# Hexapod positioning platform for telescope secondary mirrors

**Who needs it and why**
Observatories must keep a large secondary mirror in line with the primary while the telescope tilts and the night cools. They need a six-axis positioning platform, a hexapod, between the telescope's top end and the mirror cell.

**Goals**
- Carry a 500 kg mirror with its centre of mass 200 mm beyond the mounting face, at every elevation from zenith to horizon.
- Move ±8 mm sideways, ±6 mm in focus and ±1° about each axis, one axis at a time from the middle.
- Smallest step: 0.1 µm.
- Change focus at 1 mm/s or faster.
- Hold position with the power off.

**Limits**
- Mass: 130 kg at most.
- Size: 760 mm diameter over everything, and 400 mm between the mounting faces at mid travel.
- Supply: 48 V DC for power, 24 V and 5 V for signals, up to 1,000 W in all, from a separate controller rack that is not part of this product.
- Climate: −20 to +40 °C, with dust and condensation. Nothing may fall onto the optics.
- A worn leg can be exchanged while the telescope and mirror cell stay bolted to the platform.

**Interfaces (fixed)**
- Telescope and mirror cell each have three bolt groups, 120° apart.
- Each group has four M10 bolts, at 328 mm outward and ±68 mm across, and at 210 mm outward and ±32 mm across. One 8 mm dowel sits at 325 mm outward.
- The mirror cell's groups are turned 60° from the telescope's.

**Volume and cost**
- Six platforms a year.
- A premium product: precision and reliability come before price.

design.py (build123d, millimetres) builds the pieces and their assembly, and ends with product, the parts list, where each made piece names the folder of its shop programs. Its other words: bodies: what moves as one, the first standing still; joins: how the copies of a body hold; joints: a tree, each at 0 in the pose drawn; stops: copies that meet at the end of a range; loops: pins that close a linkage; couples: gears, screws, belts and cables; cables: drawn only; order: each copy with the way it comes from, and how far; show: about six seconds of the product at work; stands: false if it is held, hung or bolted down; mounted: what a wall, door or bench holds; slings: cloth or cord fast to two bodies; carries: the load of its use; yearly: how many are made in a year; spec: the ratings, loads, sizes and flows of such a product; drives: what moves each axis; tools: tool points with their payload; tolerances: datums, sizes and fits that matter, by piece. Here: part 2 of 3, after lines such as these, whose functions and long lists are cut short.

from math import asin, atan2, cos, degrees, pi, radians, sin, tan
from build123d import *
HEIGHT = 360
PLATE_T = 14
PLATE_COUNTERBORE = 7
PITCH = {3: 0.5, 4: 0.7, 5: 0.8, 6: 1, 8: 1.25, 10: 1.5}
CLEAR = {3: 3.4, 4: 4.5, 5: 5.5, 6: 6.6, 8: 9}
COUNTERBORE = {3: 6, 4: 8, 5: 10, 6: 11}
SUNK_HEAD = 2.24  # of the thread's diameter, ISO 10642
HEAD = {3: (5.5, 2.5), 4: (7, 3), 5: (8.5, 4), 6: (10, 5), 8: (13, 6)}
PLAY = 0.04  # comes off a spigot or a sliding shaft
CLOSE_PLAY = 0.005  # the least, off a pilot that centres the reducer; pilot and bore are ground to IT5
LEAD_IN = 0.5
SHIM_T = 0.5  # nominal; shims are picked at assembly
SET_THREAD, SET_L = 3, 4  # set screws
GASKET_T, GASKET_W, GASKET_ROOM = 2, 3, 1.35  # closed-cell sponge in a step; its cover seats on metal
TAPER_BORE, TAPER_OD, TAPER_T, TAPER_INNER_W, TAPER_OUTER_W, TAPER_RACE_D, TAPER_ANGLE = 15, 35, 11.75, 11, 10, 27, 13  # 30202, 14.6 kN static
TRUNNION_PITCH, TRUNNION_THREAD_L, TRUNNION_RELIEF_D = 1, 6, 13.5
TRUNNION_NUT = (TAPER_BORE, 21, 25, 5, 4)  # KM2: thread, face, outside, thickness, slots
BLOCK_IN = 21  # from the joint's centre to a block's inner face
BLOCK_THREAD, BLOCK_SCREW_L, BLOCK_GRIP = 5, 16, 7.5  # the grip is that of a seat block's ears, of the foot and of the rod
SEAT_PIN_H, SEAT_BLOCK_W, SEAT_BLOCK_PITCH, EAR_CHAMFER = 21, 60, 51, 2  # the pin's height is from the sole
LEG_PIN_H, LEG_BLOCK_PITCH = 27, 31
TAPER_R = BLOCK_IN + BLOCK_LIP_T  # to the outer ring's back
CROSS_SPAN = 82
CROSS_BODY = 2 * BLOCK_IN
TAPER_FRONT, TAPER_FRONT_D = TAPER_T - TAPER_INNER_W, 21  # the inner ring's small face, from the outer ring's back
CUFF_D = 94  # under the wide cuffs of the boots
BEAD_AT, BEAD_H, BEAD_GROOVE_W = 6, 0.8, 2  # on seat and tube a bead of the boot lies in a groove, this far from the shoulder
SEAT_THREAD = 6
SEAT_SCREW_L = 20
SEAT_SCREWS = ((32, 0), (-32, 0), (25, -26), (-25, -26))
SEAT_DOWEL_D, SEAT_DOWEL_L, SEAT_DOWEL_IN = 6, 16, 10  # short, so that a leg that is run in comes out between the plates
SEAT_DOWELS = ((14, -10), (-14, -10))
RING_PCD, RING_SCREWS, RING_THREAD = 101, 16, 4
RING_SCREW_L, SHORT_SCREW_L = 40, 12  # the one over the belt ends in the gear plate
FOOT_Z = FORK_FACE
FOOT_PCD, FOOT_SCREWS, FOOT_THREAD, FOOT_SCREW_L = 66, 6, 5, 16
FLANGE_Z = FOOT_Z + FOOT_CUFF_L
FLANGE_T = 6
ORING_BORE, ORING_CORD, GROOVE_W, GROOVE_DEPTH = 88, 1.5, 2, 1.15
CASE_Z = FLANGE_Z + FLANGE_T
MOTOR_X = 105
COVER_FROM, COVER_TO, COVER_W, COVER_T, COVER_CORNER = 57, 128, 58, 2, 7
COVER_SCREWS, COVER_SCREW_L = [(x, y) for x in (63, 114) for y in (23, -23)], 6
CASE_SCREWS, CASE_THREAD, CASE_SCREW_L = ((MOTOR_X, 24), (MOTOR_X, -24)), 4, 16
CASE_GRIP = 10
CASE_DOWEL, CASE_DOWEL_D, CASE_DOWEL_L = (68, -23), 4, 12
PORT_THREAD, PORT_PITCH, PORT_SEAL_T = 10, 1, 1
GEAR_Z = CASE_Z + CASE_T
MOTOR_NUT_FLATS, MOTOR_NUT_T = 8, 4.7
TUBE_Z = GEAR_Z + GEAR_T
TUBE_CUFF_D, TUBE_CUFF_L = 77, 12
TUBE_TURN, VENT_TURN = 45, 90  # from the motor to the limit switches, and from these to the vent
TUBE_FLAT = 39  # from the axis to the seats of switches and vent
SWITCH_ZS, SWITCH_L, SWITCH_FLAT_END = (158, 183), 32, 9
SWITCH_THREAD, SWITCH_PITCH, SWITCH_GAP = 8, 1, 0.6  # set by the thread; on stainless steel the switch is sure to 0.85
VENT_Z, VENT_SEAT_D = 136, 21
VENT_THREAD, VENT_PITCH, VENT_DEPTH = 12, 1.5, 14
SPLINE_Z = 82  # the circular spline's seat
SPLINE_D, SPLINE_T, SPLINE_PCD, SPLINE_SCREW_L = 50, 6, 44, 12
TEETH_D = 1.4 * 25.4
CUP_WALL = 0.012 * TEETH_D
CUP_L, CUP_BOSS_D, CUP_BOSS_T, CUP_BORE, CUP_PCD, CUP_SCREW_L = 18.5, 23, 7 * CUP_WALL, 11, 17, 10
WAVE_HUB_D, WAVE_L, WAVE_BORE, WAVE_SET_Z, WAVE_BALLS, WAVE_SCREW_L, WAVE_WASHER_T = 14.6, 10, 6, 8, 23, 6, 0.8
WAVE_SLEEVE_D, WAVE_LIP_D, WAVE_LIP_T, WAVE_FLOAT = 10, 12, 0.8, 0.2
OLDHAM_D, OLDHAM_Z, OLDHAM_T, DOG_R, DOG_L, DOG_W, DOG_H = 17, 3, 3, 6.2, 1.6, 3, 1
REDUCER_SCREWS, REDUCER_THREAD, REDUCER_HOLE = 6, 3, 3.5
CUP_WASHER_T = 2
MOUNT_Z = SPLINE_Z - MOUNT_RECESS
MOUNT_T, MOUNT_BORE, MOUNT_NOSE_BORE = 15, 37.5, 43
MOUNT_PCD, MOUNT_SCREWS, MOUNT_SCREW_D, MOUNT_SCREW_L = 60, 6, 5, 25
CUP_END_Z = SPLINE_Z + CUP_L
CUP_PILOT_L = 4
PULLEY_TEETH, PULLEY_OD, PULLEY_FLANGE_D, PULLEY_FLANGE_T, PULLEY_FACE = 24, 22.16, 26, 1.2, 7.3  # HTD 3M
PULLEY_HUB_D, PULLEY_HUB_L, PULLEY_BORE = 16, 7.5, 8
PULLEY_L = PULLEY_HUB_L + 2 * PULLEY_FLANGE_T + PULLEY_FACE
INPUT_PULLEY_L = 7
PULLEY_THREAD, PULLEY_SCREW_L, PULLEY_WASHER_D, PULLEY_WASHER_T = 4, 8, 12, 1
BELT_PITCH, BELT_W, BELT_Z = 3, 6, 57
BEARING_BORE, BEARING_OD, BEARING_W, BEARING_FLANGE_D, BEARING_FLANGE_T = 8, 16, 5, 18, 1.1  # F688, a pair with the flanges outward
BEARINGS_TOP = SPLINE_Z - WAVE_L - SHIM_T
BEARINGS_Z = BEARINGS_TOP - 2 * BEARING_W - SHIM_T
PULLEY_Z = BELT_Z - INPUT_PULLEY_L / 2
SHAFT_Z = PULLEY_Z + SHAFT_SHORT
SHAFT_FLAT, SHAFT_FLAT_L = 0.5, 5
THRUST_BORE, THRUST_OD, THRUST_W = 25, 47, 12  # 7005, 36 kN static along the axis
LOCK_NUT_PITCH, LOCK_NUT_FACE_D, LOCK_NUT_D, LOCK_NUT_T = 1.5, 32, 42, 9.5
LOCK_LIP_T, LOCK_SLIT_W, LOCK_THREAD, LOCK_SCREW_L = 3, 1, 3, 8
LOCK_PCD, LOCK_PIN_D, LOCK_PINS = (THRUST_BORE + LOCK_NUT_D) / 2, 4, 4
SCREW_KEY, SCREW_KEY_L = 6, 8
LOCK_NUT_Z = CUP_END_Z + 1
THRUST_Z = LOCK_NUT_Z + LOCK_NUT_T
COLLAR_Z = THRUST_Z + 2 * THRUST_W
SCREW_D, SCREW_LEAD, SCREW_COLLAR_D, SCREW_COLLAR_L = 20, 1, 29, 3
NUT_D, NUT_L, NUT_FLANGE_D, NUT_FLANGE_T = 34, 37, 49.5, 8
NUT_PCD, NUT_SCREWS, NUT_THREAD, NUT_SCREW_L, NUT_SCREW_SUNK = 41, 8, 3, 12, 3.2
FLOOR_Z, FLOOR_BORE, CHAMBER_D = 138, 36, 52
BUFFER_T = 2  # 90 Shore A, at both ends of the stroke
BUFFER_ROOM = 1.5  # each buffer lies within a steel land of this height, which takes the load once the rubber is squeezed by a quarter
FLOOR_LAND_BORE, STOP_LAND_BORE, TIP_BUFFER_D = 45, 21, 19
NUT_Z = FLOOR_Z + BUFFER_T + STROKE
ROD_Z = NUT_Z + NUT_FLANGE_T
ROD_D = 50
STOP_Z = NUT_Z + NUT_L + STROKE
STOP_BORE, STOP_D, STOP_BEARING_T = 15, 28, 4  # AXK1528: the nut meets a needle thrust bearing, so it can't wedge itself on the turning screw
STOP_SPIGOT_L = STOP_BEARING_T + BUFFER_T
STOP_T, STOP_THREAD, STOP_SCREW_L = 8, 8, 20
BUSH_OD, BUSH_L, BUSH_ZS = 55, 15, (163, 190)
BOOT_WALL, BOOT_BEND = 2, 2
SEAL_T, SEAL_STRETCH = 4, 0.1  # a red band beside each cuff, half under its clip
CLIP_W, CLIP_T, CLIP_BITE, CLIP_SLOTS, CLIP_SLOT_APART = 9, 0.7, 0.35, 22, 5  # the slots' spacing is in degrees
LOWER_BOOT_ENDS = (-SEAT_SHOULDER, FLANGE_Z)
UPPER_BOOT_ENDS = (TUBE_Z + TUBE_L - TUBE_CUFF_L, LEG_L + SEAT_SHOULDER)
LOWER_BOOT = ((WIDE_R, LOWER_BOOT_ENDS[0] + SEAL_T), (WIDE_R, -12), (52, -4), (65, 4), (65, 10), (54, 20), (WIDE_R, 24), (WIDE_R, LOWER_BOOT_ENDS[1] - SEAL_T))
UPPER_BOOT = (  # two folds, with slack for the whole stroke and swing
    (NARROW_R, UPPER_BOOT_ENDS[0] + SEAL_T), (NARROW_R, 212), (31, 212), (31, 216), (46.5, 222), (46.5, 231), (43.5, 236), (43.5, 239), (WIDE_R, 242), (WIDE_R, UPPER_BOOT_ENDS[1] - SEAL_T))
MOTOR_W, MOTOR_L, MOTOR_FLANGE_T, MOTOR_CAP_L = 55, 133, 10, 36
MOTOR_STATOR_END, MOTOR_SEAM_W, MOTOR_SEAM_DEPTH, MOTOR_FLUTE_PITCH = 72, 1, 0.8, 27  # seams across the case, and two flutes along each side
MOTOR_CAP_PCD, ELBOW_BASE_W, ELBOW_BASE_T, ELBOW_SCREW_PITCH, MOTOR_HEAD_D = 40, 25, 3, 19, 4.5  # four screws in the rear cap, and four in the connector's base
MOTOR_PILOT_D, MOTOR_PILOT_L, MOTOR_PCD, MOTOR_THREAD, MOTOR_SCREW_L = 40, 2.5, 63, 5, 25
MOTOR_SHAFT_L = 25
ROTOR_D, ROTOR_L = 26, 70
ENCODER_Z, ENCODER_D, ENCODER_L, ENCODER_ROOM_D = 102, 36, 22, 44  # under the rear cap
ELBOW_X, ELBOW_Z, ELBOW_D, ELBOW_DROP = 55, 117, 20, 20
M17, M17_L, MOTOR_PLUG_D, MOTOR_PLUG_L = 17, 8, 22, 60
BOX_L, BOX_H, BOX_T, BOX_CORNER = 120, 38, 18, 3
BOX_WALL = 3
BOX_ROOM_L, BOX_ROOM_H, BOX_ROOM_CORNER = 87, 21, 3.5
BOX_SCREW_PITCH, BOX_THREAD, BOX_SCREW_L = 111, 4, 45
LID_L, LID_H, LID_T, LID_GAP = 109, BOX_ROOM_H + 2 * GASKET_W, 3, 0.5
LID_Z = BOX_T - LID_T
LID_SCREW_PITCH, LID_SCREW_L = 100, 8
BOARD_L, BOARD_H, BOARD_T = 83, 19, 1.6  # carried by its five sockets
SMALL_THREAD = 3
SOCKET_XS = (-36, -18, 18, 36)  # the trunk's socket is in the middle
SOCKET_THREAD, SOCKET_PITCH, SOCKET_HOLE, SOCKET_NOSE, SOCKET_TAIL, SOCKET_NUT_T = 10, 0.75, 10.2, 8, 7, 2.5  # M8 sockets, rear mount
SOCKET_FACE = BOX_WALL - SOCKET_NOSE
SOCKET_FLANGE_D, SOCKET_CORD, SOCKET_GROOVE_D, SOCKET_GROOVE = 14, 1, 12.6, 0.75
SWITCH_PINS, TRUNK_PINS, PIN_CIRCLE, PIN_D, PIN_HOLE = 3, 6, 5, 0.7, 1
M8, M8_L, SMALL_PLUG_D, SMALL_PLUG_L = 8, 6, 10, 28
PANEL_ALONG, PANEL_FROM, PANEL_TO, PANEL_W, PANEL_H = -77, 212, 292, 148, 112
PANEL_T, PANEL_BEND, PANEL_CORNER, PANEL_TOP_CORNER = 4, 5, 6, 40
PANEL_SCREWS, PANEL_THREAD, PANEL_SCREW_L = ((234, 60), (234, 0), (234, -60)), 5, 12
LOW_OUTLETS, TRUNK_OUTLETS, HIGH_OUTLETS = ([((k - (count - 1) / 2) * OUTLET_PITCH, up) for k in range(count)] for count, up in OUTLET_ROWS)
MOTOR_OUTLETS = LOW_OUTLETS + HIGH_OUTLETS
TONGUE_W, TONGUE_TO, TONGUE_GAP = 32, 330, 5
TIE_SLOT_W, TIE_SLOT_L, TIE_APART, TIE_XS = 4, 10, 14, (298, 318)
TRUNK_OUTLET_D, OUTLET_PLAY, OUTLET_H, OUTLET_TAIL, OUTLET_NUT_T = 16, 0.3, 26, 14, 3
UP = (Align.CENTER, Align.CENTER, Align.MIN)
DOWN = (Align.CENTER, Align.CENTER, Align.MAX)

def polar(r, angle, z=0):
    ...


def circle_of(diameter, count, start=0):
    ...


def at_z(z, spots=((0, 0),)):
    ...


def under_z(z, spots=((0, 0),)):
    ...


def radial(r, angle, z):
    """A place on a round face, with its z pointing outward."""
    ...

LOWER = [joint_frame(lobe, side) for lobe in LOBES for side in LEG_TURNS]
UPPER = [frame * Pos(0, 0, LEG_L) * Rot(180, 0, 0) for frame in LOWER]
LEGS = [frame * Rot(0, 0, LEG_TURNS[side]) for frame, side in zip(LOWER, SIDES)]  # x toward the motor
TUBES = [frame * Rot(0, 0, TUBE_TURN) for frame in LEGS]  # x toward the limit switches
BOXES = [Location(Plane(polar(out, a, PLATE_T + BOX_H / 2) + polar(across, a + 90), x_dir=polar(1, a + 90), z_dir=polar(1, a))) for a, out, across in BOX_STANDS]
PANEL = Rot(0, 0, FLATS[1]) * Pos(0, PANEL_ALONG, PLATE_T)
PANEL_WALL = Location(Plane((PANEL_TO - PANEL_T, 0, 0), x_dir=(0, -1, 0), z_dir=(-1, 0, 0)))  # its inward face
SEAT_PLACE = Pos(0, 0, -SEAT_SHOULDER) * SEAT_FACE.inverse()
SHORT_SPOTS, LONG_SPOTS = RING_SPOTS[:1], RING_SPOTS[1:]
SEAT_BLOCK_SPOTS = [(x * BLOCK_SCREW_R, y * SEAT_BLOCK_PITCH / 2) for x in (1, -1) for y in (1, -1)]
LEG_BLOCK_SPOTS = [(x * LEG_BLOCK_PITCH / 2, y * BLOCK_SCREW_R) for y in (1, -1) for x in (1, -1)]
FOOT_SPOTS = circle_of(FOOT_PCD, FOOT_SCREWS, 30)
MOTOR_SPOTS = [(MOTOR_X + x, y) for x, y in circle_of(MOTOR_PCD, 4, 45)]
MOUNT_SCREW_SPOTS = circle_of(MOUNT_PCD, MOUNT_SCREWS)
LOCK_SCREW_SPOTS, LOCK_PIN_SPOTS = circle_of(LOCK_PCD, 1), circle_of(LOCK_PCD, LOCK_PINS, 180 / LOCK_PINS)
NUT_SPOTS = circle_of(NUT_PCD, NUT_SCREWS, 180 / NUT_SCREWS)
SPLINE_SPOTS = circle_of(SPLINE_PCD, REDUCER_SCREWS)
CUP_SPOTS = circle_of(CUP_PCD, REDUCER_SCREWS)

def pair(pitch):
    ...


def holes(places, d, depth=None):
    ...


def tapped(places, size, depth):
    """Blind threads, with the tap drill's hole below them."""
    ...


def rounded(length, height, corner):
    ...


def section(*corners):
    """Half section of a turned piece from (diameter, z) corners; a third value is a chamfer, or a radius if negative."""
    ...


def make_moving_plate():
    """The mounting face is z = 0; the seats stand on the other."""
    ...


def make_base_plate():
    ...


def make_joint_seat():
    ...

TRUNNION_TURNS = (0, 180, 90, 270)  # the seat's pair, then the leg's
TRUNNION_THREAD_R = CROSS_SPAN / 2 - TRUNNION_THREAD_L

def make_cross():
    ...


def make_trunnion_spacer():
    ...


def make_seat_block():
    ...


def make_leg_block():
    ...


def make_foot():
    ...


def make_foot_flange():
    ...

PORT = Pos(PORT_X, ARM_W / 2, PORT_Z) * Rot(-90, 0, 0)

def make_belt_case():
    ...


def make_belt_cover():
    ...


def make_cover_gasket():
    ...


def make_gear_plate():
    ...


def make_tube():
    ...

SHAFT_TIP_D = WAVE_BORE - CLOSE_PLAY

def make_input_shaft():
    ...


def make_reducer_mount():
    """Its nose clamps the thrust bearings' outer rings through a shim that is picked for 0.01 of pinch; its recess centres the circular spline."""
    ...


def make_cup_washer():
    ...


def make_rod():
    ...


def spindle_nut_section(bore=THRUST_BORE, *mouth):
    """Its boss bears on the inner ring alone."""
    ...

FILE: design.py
def make_spindle_nut():
    """The face toward the fitter is z = 0; the slit goes half way through."""
    with BuildPart() as nut:
        revolve(spindle_nut_section(), Axis.Z)
        holes(at_z(0, LOCK_PIN_SPOTS), LOCK_PIN_D)
        holes(at_z(0, LOCK_SCREW_SPOTS), LOCK_THREAD)
        with Locations(*under_z(0, LOCK_SCREW_SPOTS)):
            CounterSinkHole(CLEAR[LOCK_THREAD] / 2, SUNK_HEAD * LOCK_THREAD / 2, LOCK_LIP_T, counter_sink_angle=90)
        with Locations((0, 0, LOCK_LIP_T)):
            Box(LOCK_NUT_D, 2 * LOCK_NUT_D, LOCK_SLIT_W, align=(Align.MIN, Align.CENTER, Align.MIN), mode=Mode.SUBTRACT)
    return nut.part


def stop_section():
    """It seats on the screw's tip with z = 0; its land stands round the buffer and backs the stop bearing."""
    return section(
        (CLEAR[STOP_THREAD], 0), (STOP_LAND_BORE, 0), (STOP_LAND_BORE, -BUFFER_ROOM), (STOP_D, -BUFFER_ROOM, 0.3), (STOP_D, STOP_T, LEAD_IN), (CLEAR[STOP_THREAD], STOP_T))


def make_stop_washer():
    with BuildPart() as washer:
        revolve(stop_section(), Axis.Z)
    return washer.part


def buffer(bore, outside):
    with BuildPart() as ring:
        Cylinder(outside / 2, BUFFER_T, align=UP)
        Hole(bore / 2)
    return ring.part


def make_floor_buffer():
    return buffer(FLOOR_BORE, FLOOR_LAND_BORE - 0.5)


def make_tip_buffer():
    return buffer(STOP_BORE, TIP_BUFFER_D)


# ---------------------------------------------------------------- boots


def boot_line(rows):
    with BuildLine() as line:
        FilletPolyline(*[(r, z - rows[0][1]) for r, z in rows], radius=BOOT_BEND)
    return line.wire()


def boot(rows, beads):
    """beads: the diameter and station of each."""
    with BuildPart() as part:
        with BuildSketch(Plane.XZ):
            trace(boot_line(rows).edges(), line_width=BOOT_WALL)
            with Locations(*[(d / 2, z - rows[0][1]) for d, z in beads]):
                Circle(BEAD_H)
        revolve(axis=Axis.Z)
    return part.part


def make_lower_boot():
    return boot(LOWER_BOOT, [(CUFF_D, LOWER_BOOT_ENDS[0] + BEAD_AT)])


def make_upper_boot():
    return boot(UPPER_BOOT, [(TUBE_CUFF_D, UPPER_BOOT_ENDS[0] + BEAD_AT), (CUFF_D, UPPER_BOOT_ENDS[1] - BEAD_AT)])


# ---------------------------------------------------------------- junction box and connector bracket


def room_outline(grow=0):
    return rounded(BOX_ROOM_L + 2 * grow, BOX_ROOM_H + 2 * grow, BOX_ROOM_CORNER + grow)


def box_pockets():
    """Outline and floor of the lid's rebate, the gasket's step and the board's room."""
    return [(rounded(LID_L + 2 * LID_GAP, LID_H + 2 * LID_GAP, BOX_CORNER + LID_GAP), LID_Z), (room_outline(GASKET_W + LID_GAP), LID_Z - GASKET_ROOM), (room_outline(), BOX_WALL)]


ALL_SOCKETS = [(x, 0) for x in (*SOCKET_XS, 0)]
BOX_SCREW_PLACES = [Pos(x, BOX_H / 2, BOX_T / 2) * Rot(-90, 0, 0) for x, _ in pair(BOX_SCREW_PITCH)]


def make_junction_box():
    """The sockets' face is z = 0; it stands on its -y side."""
    with BuildPart() as box:
        extrude(rounded(BOX_L, BOX_H, BOX_CORNER), amount=BOX_T)
        for outline, floor in box_pockets():
            extrude(Pos(0, 0, floor) * outline, amount=BOX_T, mode=Mode.SUBTRACT)
        holes(at_z(0, ALL_SOCKETS), SOCKET_HOLE)
        tapped(at_z(LID_Z, pair(LID_SCREW_PITCH)), SMALL_THREAD, LID_SCREW_L - LID_T + 1.5)
        holes(BOX_SCREW_PLACES, CLEAR[BOX_THREAD])
    return box.part


def make_box_lid():
    with BuildPart() as lid:
        extrude(rounded(LID_L, LID_H, BOX_CORNER), amount=LID_T)
        holes(at_z(0, pair(LID_SCREW_PITCH)), CLEAR[SMALL_THREAD])
    return lid.part


def make_lid_gasket():
    with BuildPart() as gasket:
        extrude(room_outline(GASKET_W), amount=GASKET_T)
        extrude(room_outline(), amount=GASKET_T, mode=Mode.SUBTRACT)
    return gasket.part


def socket_pins(x, count):
    return [(x + u, v) for u, v in circle_of(PIN_CIRCLE, count, 90)]


def make_switch_board():
    with BuildPart() as board:
        extrude(rounded(BOARD_L, BOARD_H, BOX_CORNER), amount=BOARD_T)
        holes(at_z(0, [spot for x in SOCKET_XS for spot in socket_pins(x, SWITCH_PINS)] + socket_pins(0, TRUNK_PINS)), PIN_HOLE)
    return board.part


BEND_FROM = PANEL_TO - PANEL_T - PANEL_BEND


def bracket_foot():
    """The flat part, as far as the bend, with its tongue beside the wall."""
    near, inner, outer, root = PANEL_W / 2, PANEL_W / 2 + TONGUE_GAP, PANEL_W / 2 + TONGUE_GAP + TONGUE_W, BEND_FROM - PANEL_T
    with BuildSketch() as foot:
        Polygon((PANEL_FROM, -near), (BEND_FROM, -near), (BEND_FROM, near), (root, near), (root, inner), (TONGUE_TO, inner), (TONGUE_TO, outer), (PANEL_FROM, outer), align=None)
        fillet(foot.vertices().group_by(Axis.X)[0] + foot.vertices().group_by(Axis.X)[-1], PANEL_CORNER)
        with Locations(*[(x, inner + TONGUE_W / 2 + aside) for x in TIE_XS for aside, _ in pair(TIE_APART)]):
            SlotOverall(TIE_SLOT_L, TIE_SLOT_W, mode=Mode.SUBTRACT)
        with Locations(*PANEL_SCREWS):
            Circle(CLEAR[PANEL_THREAD] / 2, mode=Mode.SUBTRACT)
    return foot.sketch


def make_connector_bracket():
    """x runs outward from the hexapod's centre."""
    inside = PANEL_TO - PANEL_T
    with BuildPart() as bracket:
        with BuildSketch(Plane.XZ) as side:
            Polygon((BEND_FROM - 1, 0), (PANEL_TO, 0), (PANEL_TO, PANEL_H), (inside, PANEL_H), (inside, PANEL_T), (BEND_FROM - 1, PANEL_T), align=None)
            fillet(side.vertices().sort_by_distance((inside, PANEL_T, 0))[0], PANEL_BEND)
            fillet(side.vertices().sort_by_distance((PANEL_TO, 0, 0))[0], PANEL_BEND + PANEL_T)
        extrude(amount=PANEL_W / 2, both=True)
        fillet(bracket.edges().filter_by(Axis.X).group_by(Axis.Z)[-1], PANEL_TOP_CORNER)
        extrude(bracket_foot(), amount=PANEL_T)
        holes([PANEL_WALL * place for place in at_z(0, MOTOR_OUTLETS)], M17 + OUTLET_PLAY, PANEL_T)
        holes([PANEL_WALL * place for place in at_z(0, TRUNK_OUTLETS)], TRUNK_OUTLET_D + OUTLET_PLAY, PANEL_T)
    return bracket.part


# ---------------------------------------------------------------- bought parts


def hexagon(across, z, height, mode=Mode.ADD):
    with BuildSketch(Plane.XY.offset(z)) as outline:
        RegularPolygon(across / 2, 6, major_radius=False)
    extrude(outline.sketch, amount=height, mode=mode)


def turned(*corners):
    with BuildPart() as part:
        revolve(section(*corners), Axis.Z)
    return part.part


def make_cap_screw(d, length):
    head, key = HEAD[d]
    with BuildPart() as screw:
        revolve(section((0, -length), (d, -length, 0.1 * d), (d, 0), (head, 0), (head, d, 0.1 * d), (0, d)), Axis.Z)
        hexagon(key, d, -0.55 * d, Mode.SUBTRACT)
    return screw.part


def make_button_screw(d, length):
    with BuildPart() as screw:
        revolve(section((0, -length), (d, -length, 0.1 * d), (d, 0), (1.9 * d, 0), (1.9 * d, 0.1 * d), (1.5 * d, 0.38 * d), (0.85 * d, 0.55 * d), (0, 0.55 * d)), Axis.Z)
        hexagon(d / 2 + 0.5, 0.55 * d, -0.35 * d, Mode.SUBTRACT)
    return screw.part


def make_sunk_screw(d, length):
    head = SUNK_HEAD * d
    with BuildPart() as screw:
        revolve(section((0, -length), (d, -length, 0.1 * d), (d, (d - head) / 2), (head, 0), (0, 0)), Axis.Z)
        hexagon(d / 2 + 0.5, 0, -0.4 * d, Mode.SUBTRACT)
    return screw.part


def make_set_screw(d, length):
    with BuildPart() as screw:
        revolve(section((0, -length), (d, -length, 0.12 * d), (d, 0), (0, 0)), Axis.Z)
        hexagon(d / 2, 0, -0.6 * d, Mode.SUBTRACT)
    return screw.part


def make_dowel(d, length):
    return turned((0, 0), (d, 0, 0.1 * d), (d, length, 0.1 * d), (0, length))


def make_ring(bore, outside, width):
    return turned((bore, 0), (outside, 0), (outside, width), (bore, width))


def make_hex_nut(d, across, height):
    with BuildPart() as nut:
        hexagon(across, 0, height)
        Hole(d / 2)
    return nut.part


def make_inner_ring(bore, outside, width):
    shoulder = bore + 0.32 * (outside - bore)
    return turned((bore, 0, width / 16), (shoulder, 0), (shoulder, width), (bore, width, width / 16))


def make_outer_ring(bore, outside, width):
    """With the balls and shields."""
    inside, rim = bore + 0.32 * (outside - bore) + 0.06, bore + 0.7 * (outside - bore)
    return turned((inside, 0.3), (rim, 0.3), (rim, 0), (outside, 0, width / 16), (outside, width, width / 16), (rim, width), (rim, width - 0.3), (inside, width - 0.3))


def make_flanged_ring():
    with BuildPart() as ring:
        add(make_outer_ring(BEARING_BORE, BEARING_OD, BEARING_W))
        add(make_ring(BEARING_OD - 1, BEARING_FLANGE_D, BEARING_FLANGE_T))
    return ring.part


def taper_race(z):
    return TAPER_RACE_D + 2 * z * tan(radians(TAPER_ANGLE))


def make_taper_outer_ring():
    """For both rings, the outer ring's back is z = 0."""
    return turned((taper_race(0), 0), (TAPER_OD, 0, 0.6), (TAPER_OD, TAPER_OUTER_W), (taper_race(TAPER_OUTER_W), TAPER_OUTER_W))


def make_taper_inner_ring():
    # Rollers and cage are one smooth cone, drawn just clear of the raceway that the nut presses them on
    low, high = 2, TAPER_OUTER_W - 0.5
    return turned((TAPER_BORE, TAPER_FRONT, 0.3), (TAPER_FRONT_D, TAPER_FRONT), (TAPER_FRONT_D, low), (taper_race(low) - 2 * PLAY, low), (taper_race(high) - 2 * PLAY, high),
                  (25, high + 0.5), (25, TAPER_T), (TAPER_BORE, TAPER_T, 0.6))


def make_lock_nut(d, face, outside, thickness, slot):
    """It bears with z = 0."""
    with BuildPart() as nut:
        revolve(section((d, 0), (face, 0), (outside, (outside - face) / 2 * tan(radians(30))), (outside, thickness, 0.3), (d, thickness)), Axis.Z)
        with PolarLocations(outside / 2, 4):
            Box(4, slot, 2 * thickness, mode=Mode.SUBTRACT)
    return nut.part


def make_stop_bearing():
    # Cage and both washers are one solid
    cage, top = STOP_D - 0.6, STOP_BEARING_T
    return turned((STOP_BORE, 0), (STOP_D, 0), (STOP_D, 1), (cage, 1), (cage, top - 1), (STOP_D, top - 1), (STOP_D, top), (STOP_BORE, top))


def make_guide_bush():
    return turned((ROD_D, 0, 0.3), (BUSH_OD, 0, LEAD_IN), (BUSH_OD, BUSH_L, LEAD_IN), (ROD_D, BUSH_L, 0.3))


def make_oring(bore, cord):
    with BuildPart() as ring:
        Torus((bore + cord) / 2, cord / 2)
    return ring.part


def make_cuff_seal(cuff):
    return make_ring(cuff - SEAL_STRETCH, cuff + 2 * BOOT_WALL, SEAL_T)


def make_band_clip(cuff):
    """A worm-drive clip, closed on a boot's cuff."""
    r = cuff / 2 + BOOT_WALL - CLIP_BITE
    with BuildPart() as clip:
        Cylinder(r + CLIP_T, CLIP_W)
        with Locations((r + 3, 0, 0)):
            Box(6, 16, CLIP_W)
        with Locations(Pos(r + 5, 3, 0) * Rot(90, 0, 0)):
            Cylinder(3.5, 24)
        Hole(r)
        with PolarLocations(r, CLIP_SLOTS, start_angle=25, angular_range=CLIP_SLOTS * CLIP_SLOT_APART):
            Box(4 * CLIP_T, 1.5, CLIP_W / 2, mode=Mode.SUBTRACT)
    return clip.part


def motor_outline(grow=0):
    with BuildSketch() as outline:
        Rectangle(MOTOR_W + grow, MOTOR_W + grow)
        for x, y in circle_of(MOTOR_PCD + 14, 4, 45):  # the corners are cut back for the screws
            with Locations((x, y)):
                RectangleRounded(20 - grow, 20 - grow, 5, mode=Mode.SUBTRACT)
    return outline.sketch


def screw_heads(places):
    """The motor's own screws, each sunk in its counterbore."""
    holes(places, MOTOR_HEAD_D + 0.6, 2)
    with Locations(*[place * Pos(0, 0, -2) for place in places]):
        Cylinder(MOTOR_HEAD_D / 2, 1.8, align=UP)
    with BuildSketch(*[Plane(place) for place in places]) as sockets:
        RegularPolygon(1, 6, major_radius=False)
    extrude(sockets.sketch, amount=-1.5, mode=Mode.SUBTRACT)


def make_motor():
    """Its face is z = 0; the angled connector points forward along the case, toward the face."""
    seams = (MOTOR_FLANGE_T, MOTOR_STATOR_END, MOTOR_L - MOTOR_CAP_L, MOTOR_L - MOTOR_SEAM_W)
    base = radial(MOTOR_W / 2, 0, ELBOW_Z)
    with BuildPart() as motor:
        extrude(rounded(MOTOR_W, MOTOR_W, 4), amount=MOTOR_FLANGE_T)
        extrude(motor_outline(-2 * MOTOR_SEAM_DEPTH), amount=MOTOR_L)
        for low, high in zip(seams, seams[1:]):
            extrude(Pos(0, 0, low + MOTOR_SEAM_W) * motor_outline(), amount=high - low - MOTOR_SEAM_W)
        with Locations(*[radial(MOTOR_W / 2, turn, (seams[0] + seams[2]) / 2) * Pos(0, y) for turn in range(0, 360, 90) for y, _ in pair(MOTOR_FLUTE_PITCH)]):
            Box(seams[2] - seams[0], MOTOR_SEAM_W, MOTOR_SEAM_DEPTH, align=DOWN, mode=Mode.SUBTRACT)
        screw_heads(at_z(MOTOR_L, circle_of(MOTOR_CAP_PCD, 4, 45)))
        Cylinder(MOTOR_PILOT_D / 2, MOTOR_PILOT_L, align=DOWN)
        with Locations(base):
            Box(ELBOW_BASE_W, ELBOW_BASE_W, ELBOW_BASE_T, align=UP)
            Cylinder(ELBOW_D / 2, ELBOW_X + ELBOW_D / 2 + 2 - MOTOR_W / 2, align=UP)
        screw_heads([base * Pos(x, y, ELBOW_BASE_T) for x, _ in pair(ELBOW_SCREW_PITCH) for y, _ in pair(ELBOW_SCREW_PITCH)])
        with Locations((ELBOW_X, 0, ELBOW_Z)):
            Cylinder(ELBOW_D / 2 - 0.5, ELBOW_DROP, align=DOWN)
            Cylinder(M17 / 2, ELBOW_DROP + M17_L, align=DOWN)
        holes(at_z(MOTOR_FLANGE_T, circle_of(MOTOR_PCD, 4, 45)), CLEAR[MOTOR_THREAD] + 0.3, MOTOR_FLANGE_T)
        holes(under_z(-MOTOR_PILOT_L), PULLEY_BORE + 0.06, MOTOR_PILOT_L + ENCODER_Z)
        holes(under_z(ENCODER_Z), ENCODER_ROOM_D, ENCODER_L + 5)
        holes(under_z(MOTOR_FLANGE_T + 5), ROTOR_D + 1, ROTOR_L + 0.1)
    return motor.part


def make_motor_shaft():
    start = MOTOR_FLANGE_T + 5.05
    with BuildPart() as shaft:
        revolve(section((0, -MOTOR_SHAFT_L), (PULLEY_BORE, -MOTOR_SHAFT_L, LEAD_IN), (PULLEY_BORE, start), (ROTOR_D, start), (ROTOR_D, start + ROTOR_L),
                        (PULLEY_BORE, start + ROTOR_L), (PULLEY_BORE, ENCODER_Z + ENCODER_L / 2), (0, ENCODER_Z + ENCODER_L / 2)), Axis.Z)
        with Locations((PULLEY_BORE / 2 - SHAFT_FLAT, 0, -5)):
            Box(PULLEY_BORE, PULLEY_BORE, MOTOR_SHAFT_L, align=(Align.MIN, Align.CENTER, Align.MAX), mode=Mode.SUBTRACT)
    return shaft.part


def make_motor_encoder():
    """Multi-turn and absolute, on the motor's rear end shield."""
    bore, depth = PULLEY_BORE + 0.06, ENCODER_L / 2 + 1
    return turned((bore, 0), (ENCODER_D + 4, 0), (ENCODER_D + 4, 2), (ENCODER_D, 2), (ENCODER_D, ENCODER_L, 1), (0, ENCODER_L), (0, depth), (bore, depth))


def make_motor_plug():
    d = MOTOR_PLUG_D
    return turned((M17, 0), (d, 0, 1), (d, 15, 1), (d - 4, 15), (d - 4, 17), (d - 2, 17), (d - 2, 42), (d - 4, 44), (d - 1, 45), (d - 1, 54), (12, MOTOR_PLUG_L), (0, MOTOR_PLUG_L), (0, M17_L), (M17, M17_L))


def pulley_grooves():
    with BuildSketch() as grooves:
        with PolarLocations(PULLEY_OD / 2, PULLEY_TEETH):
            Polygon((0.3, 1.1), (-0.9, 0.85), (-1.28, 0.4), (-1.28, -0.4), (-0.9, -0.85), (0.3, -1.1), align=None)
    return grooves.sketch


def make_motor_pulley():
    teeth = PULLEY_HUB_L + PULLEY_FLANGE_T
    with BuildPart() as pulley:
        revolve(section((PULLEY_BORE, 0), (PULLEY_HUB_D, 0), (PULLEY_HUB_D, PULLEY_HUB_L), (PULLEY_FLANGE_D, PULLEY_HUB_L), (PULLEY_FLANGE_D, teeth), (PULLEY_OD, teeth),
                        (PULLEY_OD, teeth + PULLEY_FACE), (PULLEY_FLANGE_D, teeth + PULLEY_FACE), (PULLEY_FLANGE_D, PULLEY_L), (PULLEY_BORE, PULLEY_L, 0.3)), Axis.Z)
        extrude(Pos(0, 0, teeth) * pulley_grooves(), amount=PULLEY_FACE, dir=(0, 0, 1), mode=Mode.SUBTRACT)
        holes([radial(PULLEY_HUB_D / 2, 0, PULLEY_HUB_L / 2)], SET_THREAD, PULLEY_HUB_D / 2)
    return pulley.part


def make_input_pulley():
    with BuildPart() as pulley:
        revolve(section((PULLEY_BORE, 0), (PULLEY_OD, 0), (PULLEY_OD, INPUT_PULLEY_L), (PULLEY_BORE, INPUT_PULLEY_L, 0.3)), Axis.Z)
        extrude(pulley_grooves(), amount=INPUT_PULLEY_L, dir=(0, 0, 1), mode=Mode.SUBTRACT)
        holes([radial(PULLEY_OD / 2, 0, INPUT_PULLEY_L / 2)], SET_THREAD, PULLEY_OD / 2)
    return pulley.part


def make_belt():
    r = PULLEY_TEETH * BELT_PITCH / (2 * pi)
    length = 2 * MOTOR_X + 2 * pi * r

    def point(s, out):
        """s along the pitch line, clockwise from the top of the first pulley."""
        half, s = divmod(s % length, length / 2)
        x, y = (s, r + out) if s < MOTOR_X else (MOTOR_X + (r + out) * sin((s - MOTOR_X) / r), (r + out) * cos((s - MOTOR_X) / r))
        return (MOTOR_X - x, -y) if half else (x, y)

    tooth = ((-1, -0.4), (-0.45, -1.5), (0.45, -1.5), (1, -0.4))
    with BuildPart() as belt:
        with BuildSketch():
            SlotCenterPoint((MOTOR_X / 2, 0), (MOTOR_X, 0), 2 * r + 1.6)
            Polygon(*[point(k * BELT_PITCH + s, out) for k in range(round(length / BELT_PITCH)) for s, out in tooth][::-1], align=None, mode=Mode.SUBTRACT)
        extrude(amount=BELT_W / 2, both=True)
    return belt.part


def make_circular_spline():
    """All parts of the reducer have the circular spline's seat as z = 0 and the input toward +z; their fine teeth are drawn smooth."""
    with BuildPart() as ring:
        Cylinder(SPLINE_D / 2, SPLINE_T, align=UP)
        chamfer(ring.edges().filter_by(GeomType.CIRCLE), 0.01 * SPLINE_D)
        Hole(0.501 * TEETH_D)
        holes(at_z(0, SPLINE_SPOTS), REDUCER_HOLE)
    return ring.part


def make_flexspline():
    r, t, low, b = 0.4965 * TEETH_D, CUP_WALL, -CUP_L, CUP_BOSS_D / 2
    with BuildPart() as cup:
        with BuildSketch(Plane.XZ):
            with BuildLine():
                Polyline((0, low), (b, low), (b, low + t / 2), (r - 4 * t, low + t / 2), (r - t / 2, low + 4 * t), (r - t / 2, -t), (r, 0), (r, SPLINE_T), (r - 1.5 * t, SPLINE_T),
                         (r - 1.5 * t, -t), (r - 1.5 * t, low + 4.5 * t), (r - 4.5 * t, low + 1.5 * t), (b, low + 1.5 * t), (b, low + CUP_BOSS_T), (0, low + CUP_BOSS_T), close=True)
            make_face()
        revolve(axis=Axis.Z)
        Hole(CUP_BORE / 2)
        holes(at_z(0, CUP_SPOTS), REDUCER_HOLE)
    return cup.part


def make_wave_generator():
    ball, circle = 0.07 * TEETH_D, 0.41 * TEETH_D
    with BuildPart() as plug:
        Cylinder(0.475 * TEETH_D, SPLINE_T - 0.3, align=UP)
        with BuildSketch(Plane.XY.offset(SPLINE_T)):  # between the races
            Circle(circle + 0.4 * ball)
            Circle(circle - 0.4 * ball, mode=Mode.SUBTRACT)
        extrude(amount=-SPLINE_T / 2, mode=Mode.SUBTRACT)
        with Locations((0, 0, SPLINE_T / 2)):
            with PolarLocations(circle, WAVE_BALLS):
                Sphere(ball / 2)
        Hole(WAVE_SLEEVE_D / 2 + WAVE_FLOAT)
        holes(under_z(0), WAVE_LIP_D + 2 * WAVE_FLOAT, WAVE_LIP_T + PLAY)
        holes(at_z(SPLINE_T), OLDHAM_D + 4 * WAVE_FLOAT, SPLINE_T - OLDHAM_Z)
        extrude(Pos(0, 0, OLDHAM_Z) * dogs(90), amount=DOG_H)
    return plug.part


def dogs(turn):
    """Two that drive the Oldham ring and slide in its slots."""
    with BuildSketch() as outline:
        with PolarLocations(DOG_R, 2, start_angle=turn):
            Rectangle(DOG_L, DOG_W)
    return outline.sketch


def make_oldham_ring():
    with BuildPart() as ring:
        add(Pos(0, 0, OLDHAM_Z) * make_ring(WAVE_SLEEVE_D + 2 * WAVE_FLOAT, OLDHAM_D, OLDHAM_T))
        with Locations(Pos(0, 0, OLDHAM_Z) * Rot(0, 0, 90), Pos(0, 0, OLDHAM_Z + OLDHAM_T)):
            Box(2 * OLDHAM_D, DOG_W, 2 * (DOG_H + PLAY), mode=Mode.SUBTRACT)
    return ring.part


def make_wave_hub():
    """Its lip is the retaining ring that keeps plug and Oldham ring on it."""
    flange = OLDHAM_Z + OLDHAM_T
    with BuildPart() as hub:
        revolve(section((WAVE_BORE, 0), (WAVE_LIP_D, 0), (WAVE_LIP_D, WAVE_LIP_T), (WAVE_SLEEVE_D, WAVE_LIP_T), (WAVE_SLEEVE_D, flange), (WAVE_HUB_D, flange),
                        (WAVE_HUB_D, WAVE_L), (WAVE_BORE, WAVE_L)), Axis.Z)
        extrude(Pos(0, 0, flange - DOG_H) * dogs(0), amount=DOG_H)
        holes([radial(WAVE_HUB_D / 2, turn, WAVE_SET_Z) for turn in (0, -90)], SET_THREAD, WAVE_HUB_D / 2)
    return hub.part


SCREW_END, SCREW_JOURNAL, SCREW_TIP = (z - COLLAR_Z for z in (CUP_END_Z, THRUST_Z + LOCK_NUT_PITCH, STOP_Z))
SCREW_TOP, CUP_TAP_L, STOP_TAP_L = SCREW_TIP + STOP_SPIGOT_L, 7, STOP_SCREW_L - STOP_T + 2


def make_roller_screw():
    """Its collar's underside is z = 0. The maker of the screw machines both ends, and grinds pilot, end face and journal in one holding."""
    pilot, spigot = CUP_BORE - CLOSE_PLAY, STOP_BORE - PLAY
    with BuildPart() as screw:
        revolve(section(
            (0, SCREW_END - CUP_PILOT_L), (pilot, SCREW_END - CUP_PILOT_L, LEAD_IN), (pilot, SCREW_END), (THRUST_BORE, SCREW_END, (THRUST_BORE - CUP_BOSS_D) / 2), (THRUST_BORE, 0),
            (SCREW_COLLAR_D, 0), (SCREW_COLLAR_D, SCREW_COLLAR_L), (SCREW_D, SCREW_COLLAR_L), (SCREW_D, SCREW_TIP, LEAD_IN), (spigot, SCREW_TIP), (spigot, SCREW_TOP, LEAD_IN), (0, SCREW_TOP)), Axis.Z)
        holes(at_z(SCREW_END), 1.2 * SCREW_KEY, CUP_PILOT_L)  # the key passes the pilot without touching it
        hexagon(SCREW_KEY, SCREW_END, SCREW_KEY_L, Mode.SUBTRACT)
        tapped(under_z(SCREW_END, CUP_SPOTS), REDUCER_THREAD, CUP_TAP_L)
        tapped(at_z(SCREW_TOP), STOP_THREAD, STOP_TAP_L)
    return screw.part

def make_roller_nut():
    with BuildPart() as nut:
        body = NUT_D - PLAY / 2
        revolve(section((SCREW_D, 0), (NUT_FLANGE_D, 0, LEAD_IN), (NUT_FLANGE_D, NUT_FLANGE_T), (body, NUT_FLANGE_T), (body, NUT_L, LEAD_IN), (SCREW_D, NUT_L)), Axis.Z)
        with Locations(*under_z(0, NUT_SPOTS)):
            CounterBoreHole(CLEAR[NUT_THREAD] / 2, COUNTERBORE[NUT_THREAD] / 2, NUT_SCREW_SUNK)
    return nut.part


def make_limit_switch():
    return turned((0, 0), (SWITCH_THREAD, 0, 0.3), (SWITCH_THREAD, SWITCH_L - 6), (6.5, SWITCH_L - 6), (5.5, SWITCH_L), (0, SWITCH_L))


def make_vent():
    with BuildPart() as vent:
        revolve(section((5, -8), (VENT_THREAD, -8, 1), (VENT_THREAD, 0), (16, 0), (16, 7, 1.5), (7, 7), (7, 5.5), (0, 5.5), (0, 2), (5, 2)), Axis.Z)
        hexagon(17, 0, 4)
    return vent.part


def make_screw_plug():
    with BuildPart() as plug:
        revolve(section((0, -8), (PORT_THREAD, -8, 0.7), (PORT_THREAD, 0), (14, 0), (14, 3, 0.5), (0, 3)), Axis.Z)
        hexagon(5, 3, -5, Mode.SUBTRACT)
    return plug.part


def make_socket(pins):
    """M8 socket for a board: its flange seats on z = 0 inside the wall, over an O-ring, and its pins reach through the board."""
    with BuildPart() as socket:
        revolve(section((0, SOCKET_TAIL), (M8, SOCKET_TAIL), (M8, 2), (SOCKET_FLANGE_D, 2), (SOCKET_FLANGE_D, 0), (SOCKET_GROOVE_D, 0), (SOCKET_GROOVE_D, SOCKET_GROOVE),
                        (SOCKET_THREAD, SOCKET_GROOVE), (SOCKET_THREAD, -SOCKET_NOSE, 0.4), (M8, -SOCKET_NOSE), (M8, M8_L - SOCKET_NOSE), (0, M8_L - SOCKET_NOSE)), Axis.Z)
        with Locations(*at_z(SOCKET_TAIL, socket_pins(0, pins))):
            Cylinder(PIN_D / 2, BOARD_T + 1.4, align=UP)
    return socket.part


def make_small_plug():
    d = SMALL_PLUG_D
    return turned((0, -M8_L), (M8, -M8_L, 0.5), (M8, 0), (d, 0), (d, 7), (d - 2, 7), (d - 2, 8), (d - 0.5, 8), (d - 0.5, 20), (6.5, SMALL_PLUG_L), (0, SMALL_PLUG_L))


def make_outlet(d):
    """A panel receptacle that ends a cable: the gland toward +z, the mating end through the wall."""
    with BuildPart() as outlet:
        revolve(section((0, -5), (d - 4, -5), (d - 4, -OUTLET_TAIL), (d, -OUTLET_TAIL, 0.5), (d, 0), (d + 2, 0), (d + 2, OUTLET_H - 5), (d - 4, OUTLET_H), (0, OUTLET_H)), Axis.Z)
        hexagon(d + 4, 0, 4)
    return outlet.part


# ---------------------------------------------------------------- assembly


def placed(part, frames, *places):
    return [frame * place * part for frame in frames for place in places or [Pos()]]


def z_at(*stations):
    return [Pos(0, 0, z) for z in stations]


JOINTS = LOWER + UPPER
FLIP = Rot(180, 0, 0)
BLOCK = radial(BLOCK_IN, 0, 0) * Rot(0, 0, 90)
TAPERS = [radial(TAPER_R, turn, 0) for turn in TRUNNION_TURNS]
SEATS = [frame * SEAT_PLACE for frame in JOINTS]
MOTOR = Pos(MOTOR_X, 0, TUBE_Z)
MOTOR_PULLEY = Pos(MOTOR_X, 0, BELT_Z + PULLEY_FACE / 2 + PULLEY_FLANGE_T + PULLEY_HUB_L) * FLIP
SET_SCREWS = [  # input pulley, motor pulley, and two in the wave generator
    radial(PULLEY_BORE / 2 - SHAFT_FLAT + SET_L, 0, BELT_Z), MOTOR_PULLEY * radial(PULLEY_BORE / 2 - SHAFT_FLAT + SET_L, 0, PULLEY_HUB_L / 2),
    radial(WAVE_BORE / 2 - SHAFT_FLAT + SET_L, 0, SPLINE_Z - WAVE_SET_Z), radial(SHAFT_TIP_D / 2 + SET_L, 90, SPLINE_Z - WAVE_SET_Z)]
INPUT_BEARINGS = [Pos(0, 0, BEARINGS_Z), Pos(0, 0, BEARINGS_TOP) * FLIP]
MOTOR_PLUG = MOTOR * Pos(ELBOW_X, 0, ELBOW_Z - ELBOW_DROP) * FLIP
SWITCHES = [radial(ROD_D / 2 + SWITCH_GAP, 0, z) for z in SWITCH_ZS]
CLIP_IN = (SEAL_T + CLIP_W) / 2

if __name__ == "__main__":
    assembly = Compound(children=[
        make_base_plate(),  # Base plate-1
        Pos(0, 0, HEIGHT) * FLIP * make_moving_plate(),  # Moving plate-1
        *placed(make_joint_seat(), SEATS),  # Joint seat
        *placed(make_cap_screw(SEAT_THREAD, SEAT_SCREW_L), SEATS, *under_z(PLATE_COUNTERBORE - PLATE_T, SEAT_SCREWS)),  # Seat screw
        *placed(make_dowel(SEAT_DOWEL_D, SEAT_DOWEL_L), SEATS, *at_z(SEAT_DOWEL_IN - 0.5 - SEAT_DOWEL_L, SEAT_DOWELS)),  # Seat dowel
        *placed(make_cross(), JOINTS),  # Cross
        *placed(make_trunnion_spacer(), JOINTS, *[radial(CROSS_BODY / 2, turn, 0) for turn in TRUNNION_TURNS]),  # Trunnion spacer
        *placed(make_seat_block(), JOINTS, *[Rot(0, 0, a) * BLOCK for a in (0, 180)]),  # Seat block
        *placed(make_leg_block(), JOINTS, *[Rot(0, 0, a) * FLIP * BLOCK for a in (90, 270)]),  # Leg block
        *placed(make_taper_outer_ring(), JOINTS, *TAPERS),  # Joint bearing outer
        *placed(make_taper_inner_ring(), JOINTS, *TAPERS),  # Joint bearing inner
        *placed(make_lock_nut(*TRUNNION_NUT), JOINTS, *[place * Pos(0, 0, TAPER_T) for place in TAPERS]),  # Trunnion nut
        *placed(make_cap_screw(BLOCK_THREAD, BLOCK_SCREW_L), JOINTS, *at_z(BLOCK_GRIP - SEAT_PIN_H, SEAT_BLOCK_SPOTS), *at_z(LEG_PIN_H + BLOCK_GRIP, LEG_BLOCK_SPOTS)),  # Block screw
        *placed(make_foot(), LOWER, *z_at(FOOT_Z)),  # Foot
        *placed(make_foot_flange(), LOWER, *z_at(FLANGE_Z)),  # Foot flange
        *placed(make_cap_screw(FOOT_THREAD, FOOT_SCREW_L), LOWER, *at_z(CASE_Z, FOOT_SPOTS)),  # Foot screw
        *placed(make_belt_case(), LEGS, *z_at(CASE_Z)),  # Belt case
        *placed(make_gear_plate(), LEGS, *z_at(GEAR_Z)),  # Gear plate
        *placed(make_tube(), TUBES, *z_at(TUBE_Z)),  # Tube
        *placed(make_cap_screw(RING_THREAD, RING_SCREW_L), LEGS, *at_z(TUBE_Z + FLANGE_T, LONG_SPOTS)),  # Flange screw
        *placed(make_cap_screw(RING_THREAD, SHORT_SCREW_L), LEGS, *at_z(TUBE_Z + FLANGE_T, SHORT_SPOTS)),  # Short flange screw
        *placed(make_oring(ORING_BORE, ORING_CORD), LEGS, *z_at(CASE_Z - GROOVE_DEPTH / 2, TUBE_Z - GROOVE_DEPTH / 2, FLANGE_Z + GROOVE_DEPTH / 2)),  # O-ring
        *placed(make_cap_screw(CASE_THREAD, CASE_SCREW_L), LEGS, *under_z(GEAR_Z - CASE_GRIP, CASE_SCREWS)),  # Case screw
        *placed(make_dowel(CASE_DOWEL_D, CASE_DOWEL_L), LEGS, *at_z(TUBE_Z - CASE_DOWEL_L, [CASE_DOWEL])),  # Case dowel
        *placed(make_cover_gasket(), LEGS, *z_at(CASE_Z + GASKET_ROOM - GASKET_T)),  # Cover gasket
        *placed(make_belt_cover(), LEGS, *z_at(CASE_Z - COVER_T)),  # Belt cover
        *placed(make_button_screw(SMALL_THREAD, COVER_SCREW_L), LEGS, *under_z(CASE_Z - COVER_T, COVER_SCREWS)),  # Cover screw
        *placed(make_ring(PORT_THREAD + 0.2, 14, PORT_SEAL_T), LEGS, PORT),  # Port seal
        *placed(make_screw_plug(), LEGS, PORT * Pos(0, 0, PORT_SEAL_T)),  # Port plug
        *placed(make_motor(), LEGS, MOTOR),  # Motor
        *placed(make_motor_shaft(), LEGS, MOTOR),  # Motor shaft
        *placed(make_motor_encoder(), LEGS, MOTOR * Pos(0, 0, ENCODER_Z)),  # Motor encoder
        *placed(make_cap_screw(MOTOR_THREAD, MOTOR_SCREW_L), LEGS, *at_z(TUBE_Z + MOTOR_FLANGE_T, MOTOR_SPOTS)),  # Motor screw
        *placed(make_hex_nut(MOTOR_THREAD, MOTOR_NUT_FLATS, MOTOR_NUT_T), LEGS, *under_z(GEAR_Z, MOTOR_SPOTS)),  # Motor nut
        *placed(make_motor_plug(), LEGS, MOTOR_PLUG),  # Motor plug
        *placed(make_motor_pulley(), LEGS, MOTOR_PULLEY),  # Motor pulley
        *placed(make_input_pulley(), LEGS, *z_at(PULLEY_Z)),  # Input pulley
        *placed(make_ring(PULLEY_THREAD + 0.3, PULLEY_WASHER_D, PULLEY_WASHER_T), LEGS, *under_z(PULLEY_Z)),  # Pulley washer
        *placed(make_button_screw(PULLEY_THREAD, PULLEY_SCREW_L), LEGS, *under_z(PULLEY_Z - PULLEY_WASHER_T)),  # Pulley screw
        *placed(make_set_screw(SET_THREAD, SET_L), LEGS, *SET_SCREWS),  # Set screw
        *placed(make_belt(), LEGS, *z_at(BELT_Z)),  # Belt
        *placed(make_input_shaft(), LEGS, *z_at(SHAFT_Z)),  # Input shaft
        *placed(make_flanged_ring(), LEGS, *INPUT_BEARINGS),  # Input bearing outer
        *placed(make_inner_ring(BEARING_BORE, BEARING_OD, BEARING_W), LEGS, *INPUT_BEARINGS),  # Input bearing inner
        *placed(make_ring(BEARING_BORE + 0.05, 10, SHIM_T), LEGS, *z_at(BEARINGS_Z + BEARING_W, BEARINGS_TOP, BEARINGS_Z - SHIM_T)),  # Shaft shim
        *placed(make_wave_generator(), LEGS, *under_z(SPLINE_Z)),  # Wave generator
        *placed(make_oldham_ring(), LEGS, *under_z(SPLINE_Z)),  # Oldham ring
        *placed(make_wave_hub(), LEGS, *under_z(SPLINE_Z)),  # Wave generator hub
        *placed(make_ring(3.2, 9, WAVE_WASHER_T), LEGS, *z_at(SPLINE_Z)),  # Shaft washer
        *placed(make_cap_screw(SMALL_THREAD, WAVE_SCREW_L), LEGS, *z_at(SPLINE_Z + WAVE_WASHER_T)),  # Shaft screw
        *placed(make_circular_spline(), TUBES, *under_z(SPLINE_Z)),  # Circular spline
        *placed(make_cap_screw(REDUCER_THREAD, SPLINE_SCREW_L), TUBES, *under_z(SPLINE_Z - SPLINE_T, SPLINE_SPOTS)),  # Spline screw
        *placed(make_flexspline(), LEGS, *under_z(SPLINE_Z)),  # Flexspline
        *placed(make_cup_washer(), LEGS, *under_z(CUP_END_Z - CUP_BOSS_T)),  # Cup washer
        *placed(make_cap_screw(REDUCER_THREAD, CUP_SCREW_L), LEGS, *under_z(CUP_END_Z - CUP_BOSS_T - CUP_WASHER_T, CUP_SPOTS)),  # Cup screw
        *placed(make_reducer_mount(), TUBES, *z_at(MOUNT_Z)),  # Reducer mount
        *placed(make_cap_screw(MOUNT_SCREW_D, MOUNT_SCREW_L), TUBES, *under_z(MOUNT_Z, MOUNT_SCREW_SPOTS)),  # Mount screw
        *placed(make_spindle_nut(), LEGS, *z_at(LOCK_NUT_Z)),  # Spindle nut
        *placed(make_sunk_screw(LOCK_THREAD, LOCK_SCREW_L), LEGS, *under_z(LOCK_NUT_Z, LOCK_SCREW_SPOTS)),  # Spindle lock screw
        *placed(make_ring(MOUNT_NOSE_BORE, THRUST_OD - 0.1, SHIM_T), LEGS, *z_at(THRUST_Z - SHIM_T)),  # Thrust shim
        *placed(make_outer_ring(THRUST_BORE, THRUST_OD, THRUST_W), LEGS, *z_at(THRUST_Z, THRUST_Z + THRUST_W)),  # Thrust bearing outer
        *placed(make_inner_ring(THRUST_BORE, THRUST_OD, THRUST_W), LEGS, *z_at(THRUST_Z, THRUST_Z + THRUST_W)),  # Thrust bearing inner
        *placed(make_roller_screw(), LEGS, *z_at(COLLAR_Z)),  # Roller screw
        *placed(make_stop_bearing(), LEGS, *z_at(STOP_Z)),  # Stop bearing
        *placed(make_tip_buffer(), LEGS, *z_at(STOP_Z + STOP_BEARING_T)),  # Tip buffer
        *placed(make_stop_washer(), LEGS, *z_at(STOP_Z + STOP_SPIGOT_L)),  # Stop washer
        *placed(make_cap_screw(STOP_THREAD, STOP_SCREW_L), LEGS, *z_at(STOP_Z + STOP_SPIGOT_L + STOP_T)),  # Stop screw
        *placed(make_floor_buffer(), LEGS, *z_at(FLOOR_Z)),  # Floor buffer
        *placed(make_roller_nut(), LOWER, *z_at(NUT_Z)),  # Roller nut
        *placed(make_cap_screw(NUT_THREAD, NUT_SCREW_L), LOWER, *under_z(NUT_Z + NUT_SCREW_SUNK, NUT_SPOTS)),  # Nut screw
        *placed(make_rod(), LOWER, *z_at(ROD_Z)),  # Rod
        *placed(make_guide_bush(), LEGS, *z_at(*BUSH_ZS)),  # Guide bush
        *placed(make_limit_switch(), TUBES, *SWITCHES),  # Limit switch
        *placed(make_hex_nut(SWITCH_THREAD, 13, 4), TUBES, *[radial(TUBE_FLAT, 0, z) for z in SWITCH_ZS]),  # Switch nut
        *placed(make_vent(), TUBES, radial(TUBE_FLAT, VENT_TURN, VENT_Z)),  # Vent
        *placed(make_lower_boot(), LOWER, *z_at(LOWER_BOOT[0][1])),  # Lower boot
        *placed(make_upper_boot(), LOWER, *z_at(UPPER_BOOT[0][1])),  # Upper boot
        *placed(make_band_clip(CUFF_D), LEGS, *z_at(LOWER_BOOT_ENDS[0] + CLIP_IN, LOWER_BOOT_ENDS[1] - CLIP_IN, UPPER_BOOT_ENDS[1] - CLIP_IN)),  # Wide clip
        *placed(make_band_clip(TUBE_CUFF_D), LEGS, *z_at(UPPER_BOOT_ENDS[0] + CLIP_IN)),  # Narrow clip
        *placed(make_cuff_seal(CUFF_D), LEGS, *z_at(LOWER_BOOT_ENDS[0], LOWER_BOOT_ENDS[1] - SEAL_T, UPPER_BOOT_ENDS[1] - SEAL_T)),  # Wide cuff seal
        *placed(make_cuff_seal(TUBE_CUFF_D), LEGS, *z_at(UPPER_BOOT_ENDS[0])),  # Narrow cuff seal
        *placed(make_junction_box(), BOXES),  # Junction box
        *placed(make_cap_screw(BOX_THREAD, BOX_SCREW_L), BOXES, *BOX_SCREW_PLACES),  # Box screw
        *placed(make_socket(SWITCH_PINS), BOXES, *at_z(BOX_WALL, ALL_SOCKETS[:-1])),  # Switch socket
        *placed(make_socket(TRUNK_PINS), BOXES, *at_z(BOX_WALL)),  # Trunk socket
        *placed(make_oring(SOCKET_THREAD, SOCKET_CORD), BOXES, *at_z(BOX_WALL + SOCKET_GROOVE / 2, ALL_SOCKETS)),  # Socket seal
        *placed(make_hex_nut(SOCKET_THREAD, 12, SOCKET_NUT_T), BOXES, *under_z(0, ALL_SOCKETS)),  # Socket nut
        *placed(make_small_plug(), BOXES, *under_z(SOCKET_FACE, ALL_SOCKETS[:-1])),  # Switch plug
        *placed(make_small_plug(), BOXES, *under_z(SOCKET_FACE)),  # Trunk plug
        *placed(make_switch_board(), BOXES, *z_at(BOX_WALL + SOCKET_TAIL)),  # Switch board
        *placed(make_lid_gasket(), BOXES, *z_at(LID_Z - GASKET_ROOM)),  # Lid gasket
        *placed(make_box_lid(), BOXES, *z_at(LID_Z)),  # Box lid
        *placed(make_button_screw(SMALL_THREAD, LID_SCREW_L), BOXES, *at_z(BOX_T, pair(LID_SCREW_PITCH))),  # Lid screw
        PANEL * make_connector_bracket(),  # Connector bracket-1
        *placed(make_cap_screw(PANEL_THREAD, PANEL_SCREW_L), [PANEL], *at_z(PANEL_T, PANEL_SCREWS)),  # Panel screw
        *placed(make_outlet(M17), [PANEL * PANEL_WALL], *at_z(0, MOTOR_OUTLETS)),  # Motor outlet
        *placed(make_hex_nut(M17, 20, OUTLET_NUT_T), [PANEL * PANEL_WALL], *under_z(-PANEL_T, MOTOR_OUTLETS)),  # Motor outlet nut
        *placed(make_outlet(TRUNK_OUTLET_D), [PANEL * PANEL_WALL], *at_z(0, TRUNK_OUTLETS)),  # Trunk outlet
        *placed(make_hex_nut(TRUNK_OUTLET_D, 19, OUTLET_NUT_T), [PANEL * PANEL_WALL], *under_z(-PANEL_T, TRUNK_OUTLETS)),  # Trunk outlet nut
    ])


# ---------------------------------------------------------------- product

BLACK, STEEL, BLACKENED = "#3b393d paint", "stainless steel", "blackened steel"


def made(name, material, finish, **more):
    return {name: {"folder": name.lower().replace(" ", "_"), "material": material, "finish": finish, **more}}


def bought(name, what, material=None, finish=None, grams=None, **more):
    facts = {"bought": what, "material": material, "finish": finish, "grams": grams, **more}
    return {name: {key: value for key, value in facts.items() if value is not None}}


def cap_screw(name, d, length, finish=STEEL):
    """Stainless A2-70 in the weather; blackened class 12.9 inside the legs. All are fitted with thread locker."""
    return bought(name, f"ISO4762 M{d}x{length}", finish=finish)


def thread(male, d, pitch, start, end, x=0, y=0):
    return {"male": male, "d": d, "pitch": pitch, "from": [x, y, start], "to": [x, y, end]}


def set_thread(bore, outside, z, turn=0):
    return {"male": False, "d": SET_THREAD, "pitch": PITCH[SET_THREAD], "from": list(polar(bore / 2, turn, z)), "to": list(polar(outside / 2, turn, z))}


MOTOR_NAME = "brushless servo motor 48 V 160 W, 0.5 N m at 3000 rpm, 55 mm flange, multi-turn absolute encoder and thermistor"
REDUCER_NAME = "strain wave reducer, cup component set 14 with Oldham hub, 30 to 1, 4 N m, in low-temperature grease"
SCREW_NAME = "recirculating roller screw 20 x 1 with preloaded flanged nut, ground, 18 kN dynamic, 36 kN static"
TAPER_NAME = "taper roller bearing 30202, 15 x 35 x 11.75"
FLANGED_NAME = "flanged ball bearing F688, 8 x 16 x 5, sealed, clearance C3"
THRUST_NAME = "angular contact ball bearing 7005, 40 degrees, 25 x 47 x 12, matched back to back, preloaded"
SOCKET_THREADS = [thread(True, SOCKET_THREAD, SOCKET_PITCH, -SOCKET_NOSE, 0), thread(False, M8, 1, -SOCKET_NOSE, M8_L - SOCKET_NOSE)]

PIECES = {
    **made("Base plate", "aluminium 6061-T6", "aluminium"),
    **made("Moving plate", "aluminium 6061-T6", "aluminium"),
    **made("Joint seat", "steel C45", BLACK),
    **made("Cross", "alloy steel 42CrMo4", BLACKENED, threads=[
        {"male": True, "d": TAPER_BORE, "pitch": TRUNNION_PITCH, "from": list(polar(TRUNNION_THREAD_R, turn)), "to": list(polar(CROSS_SPAN / 2, turn))} for turn in TRUNNION_TURNS]),
    **made("Seat block", "alloy steel 42CrMo4", BLACKENED),
    **made("Leg block", "alloy steel 42CrMo4", BLACKENED),
    **made("Foot", "steel C45", BLACK),
    **made("Belt case", "steel C45", BLACK),
    **made("Gear plate", "steel C45", BLACK),
    **made("Tube", "steel C45", BLACK, threads=[{"male": False, "d": SWITCH_THREAD, "pitch": SWITCH_PITCH, "from": [BUSH_OD / 2, 0, z - TUBE_Z], "to": [TUBE_FLAT, 0, z - TUBE_Z]} for z in SWITCH_ZS]),
    **made("Input shaft", "stainless steel 303", STEEL),
    **made("Reducer mount", "steel C45", BLACKENED),
    **made("Foot flange", "steel C45", BLACK),
    **made("Cup washer", "alloy steel 42CrMo4", BLACKENED),
    **made("Rod", "stainless steel 303", STEEL),
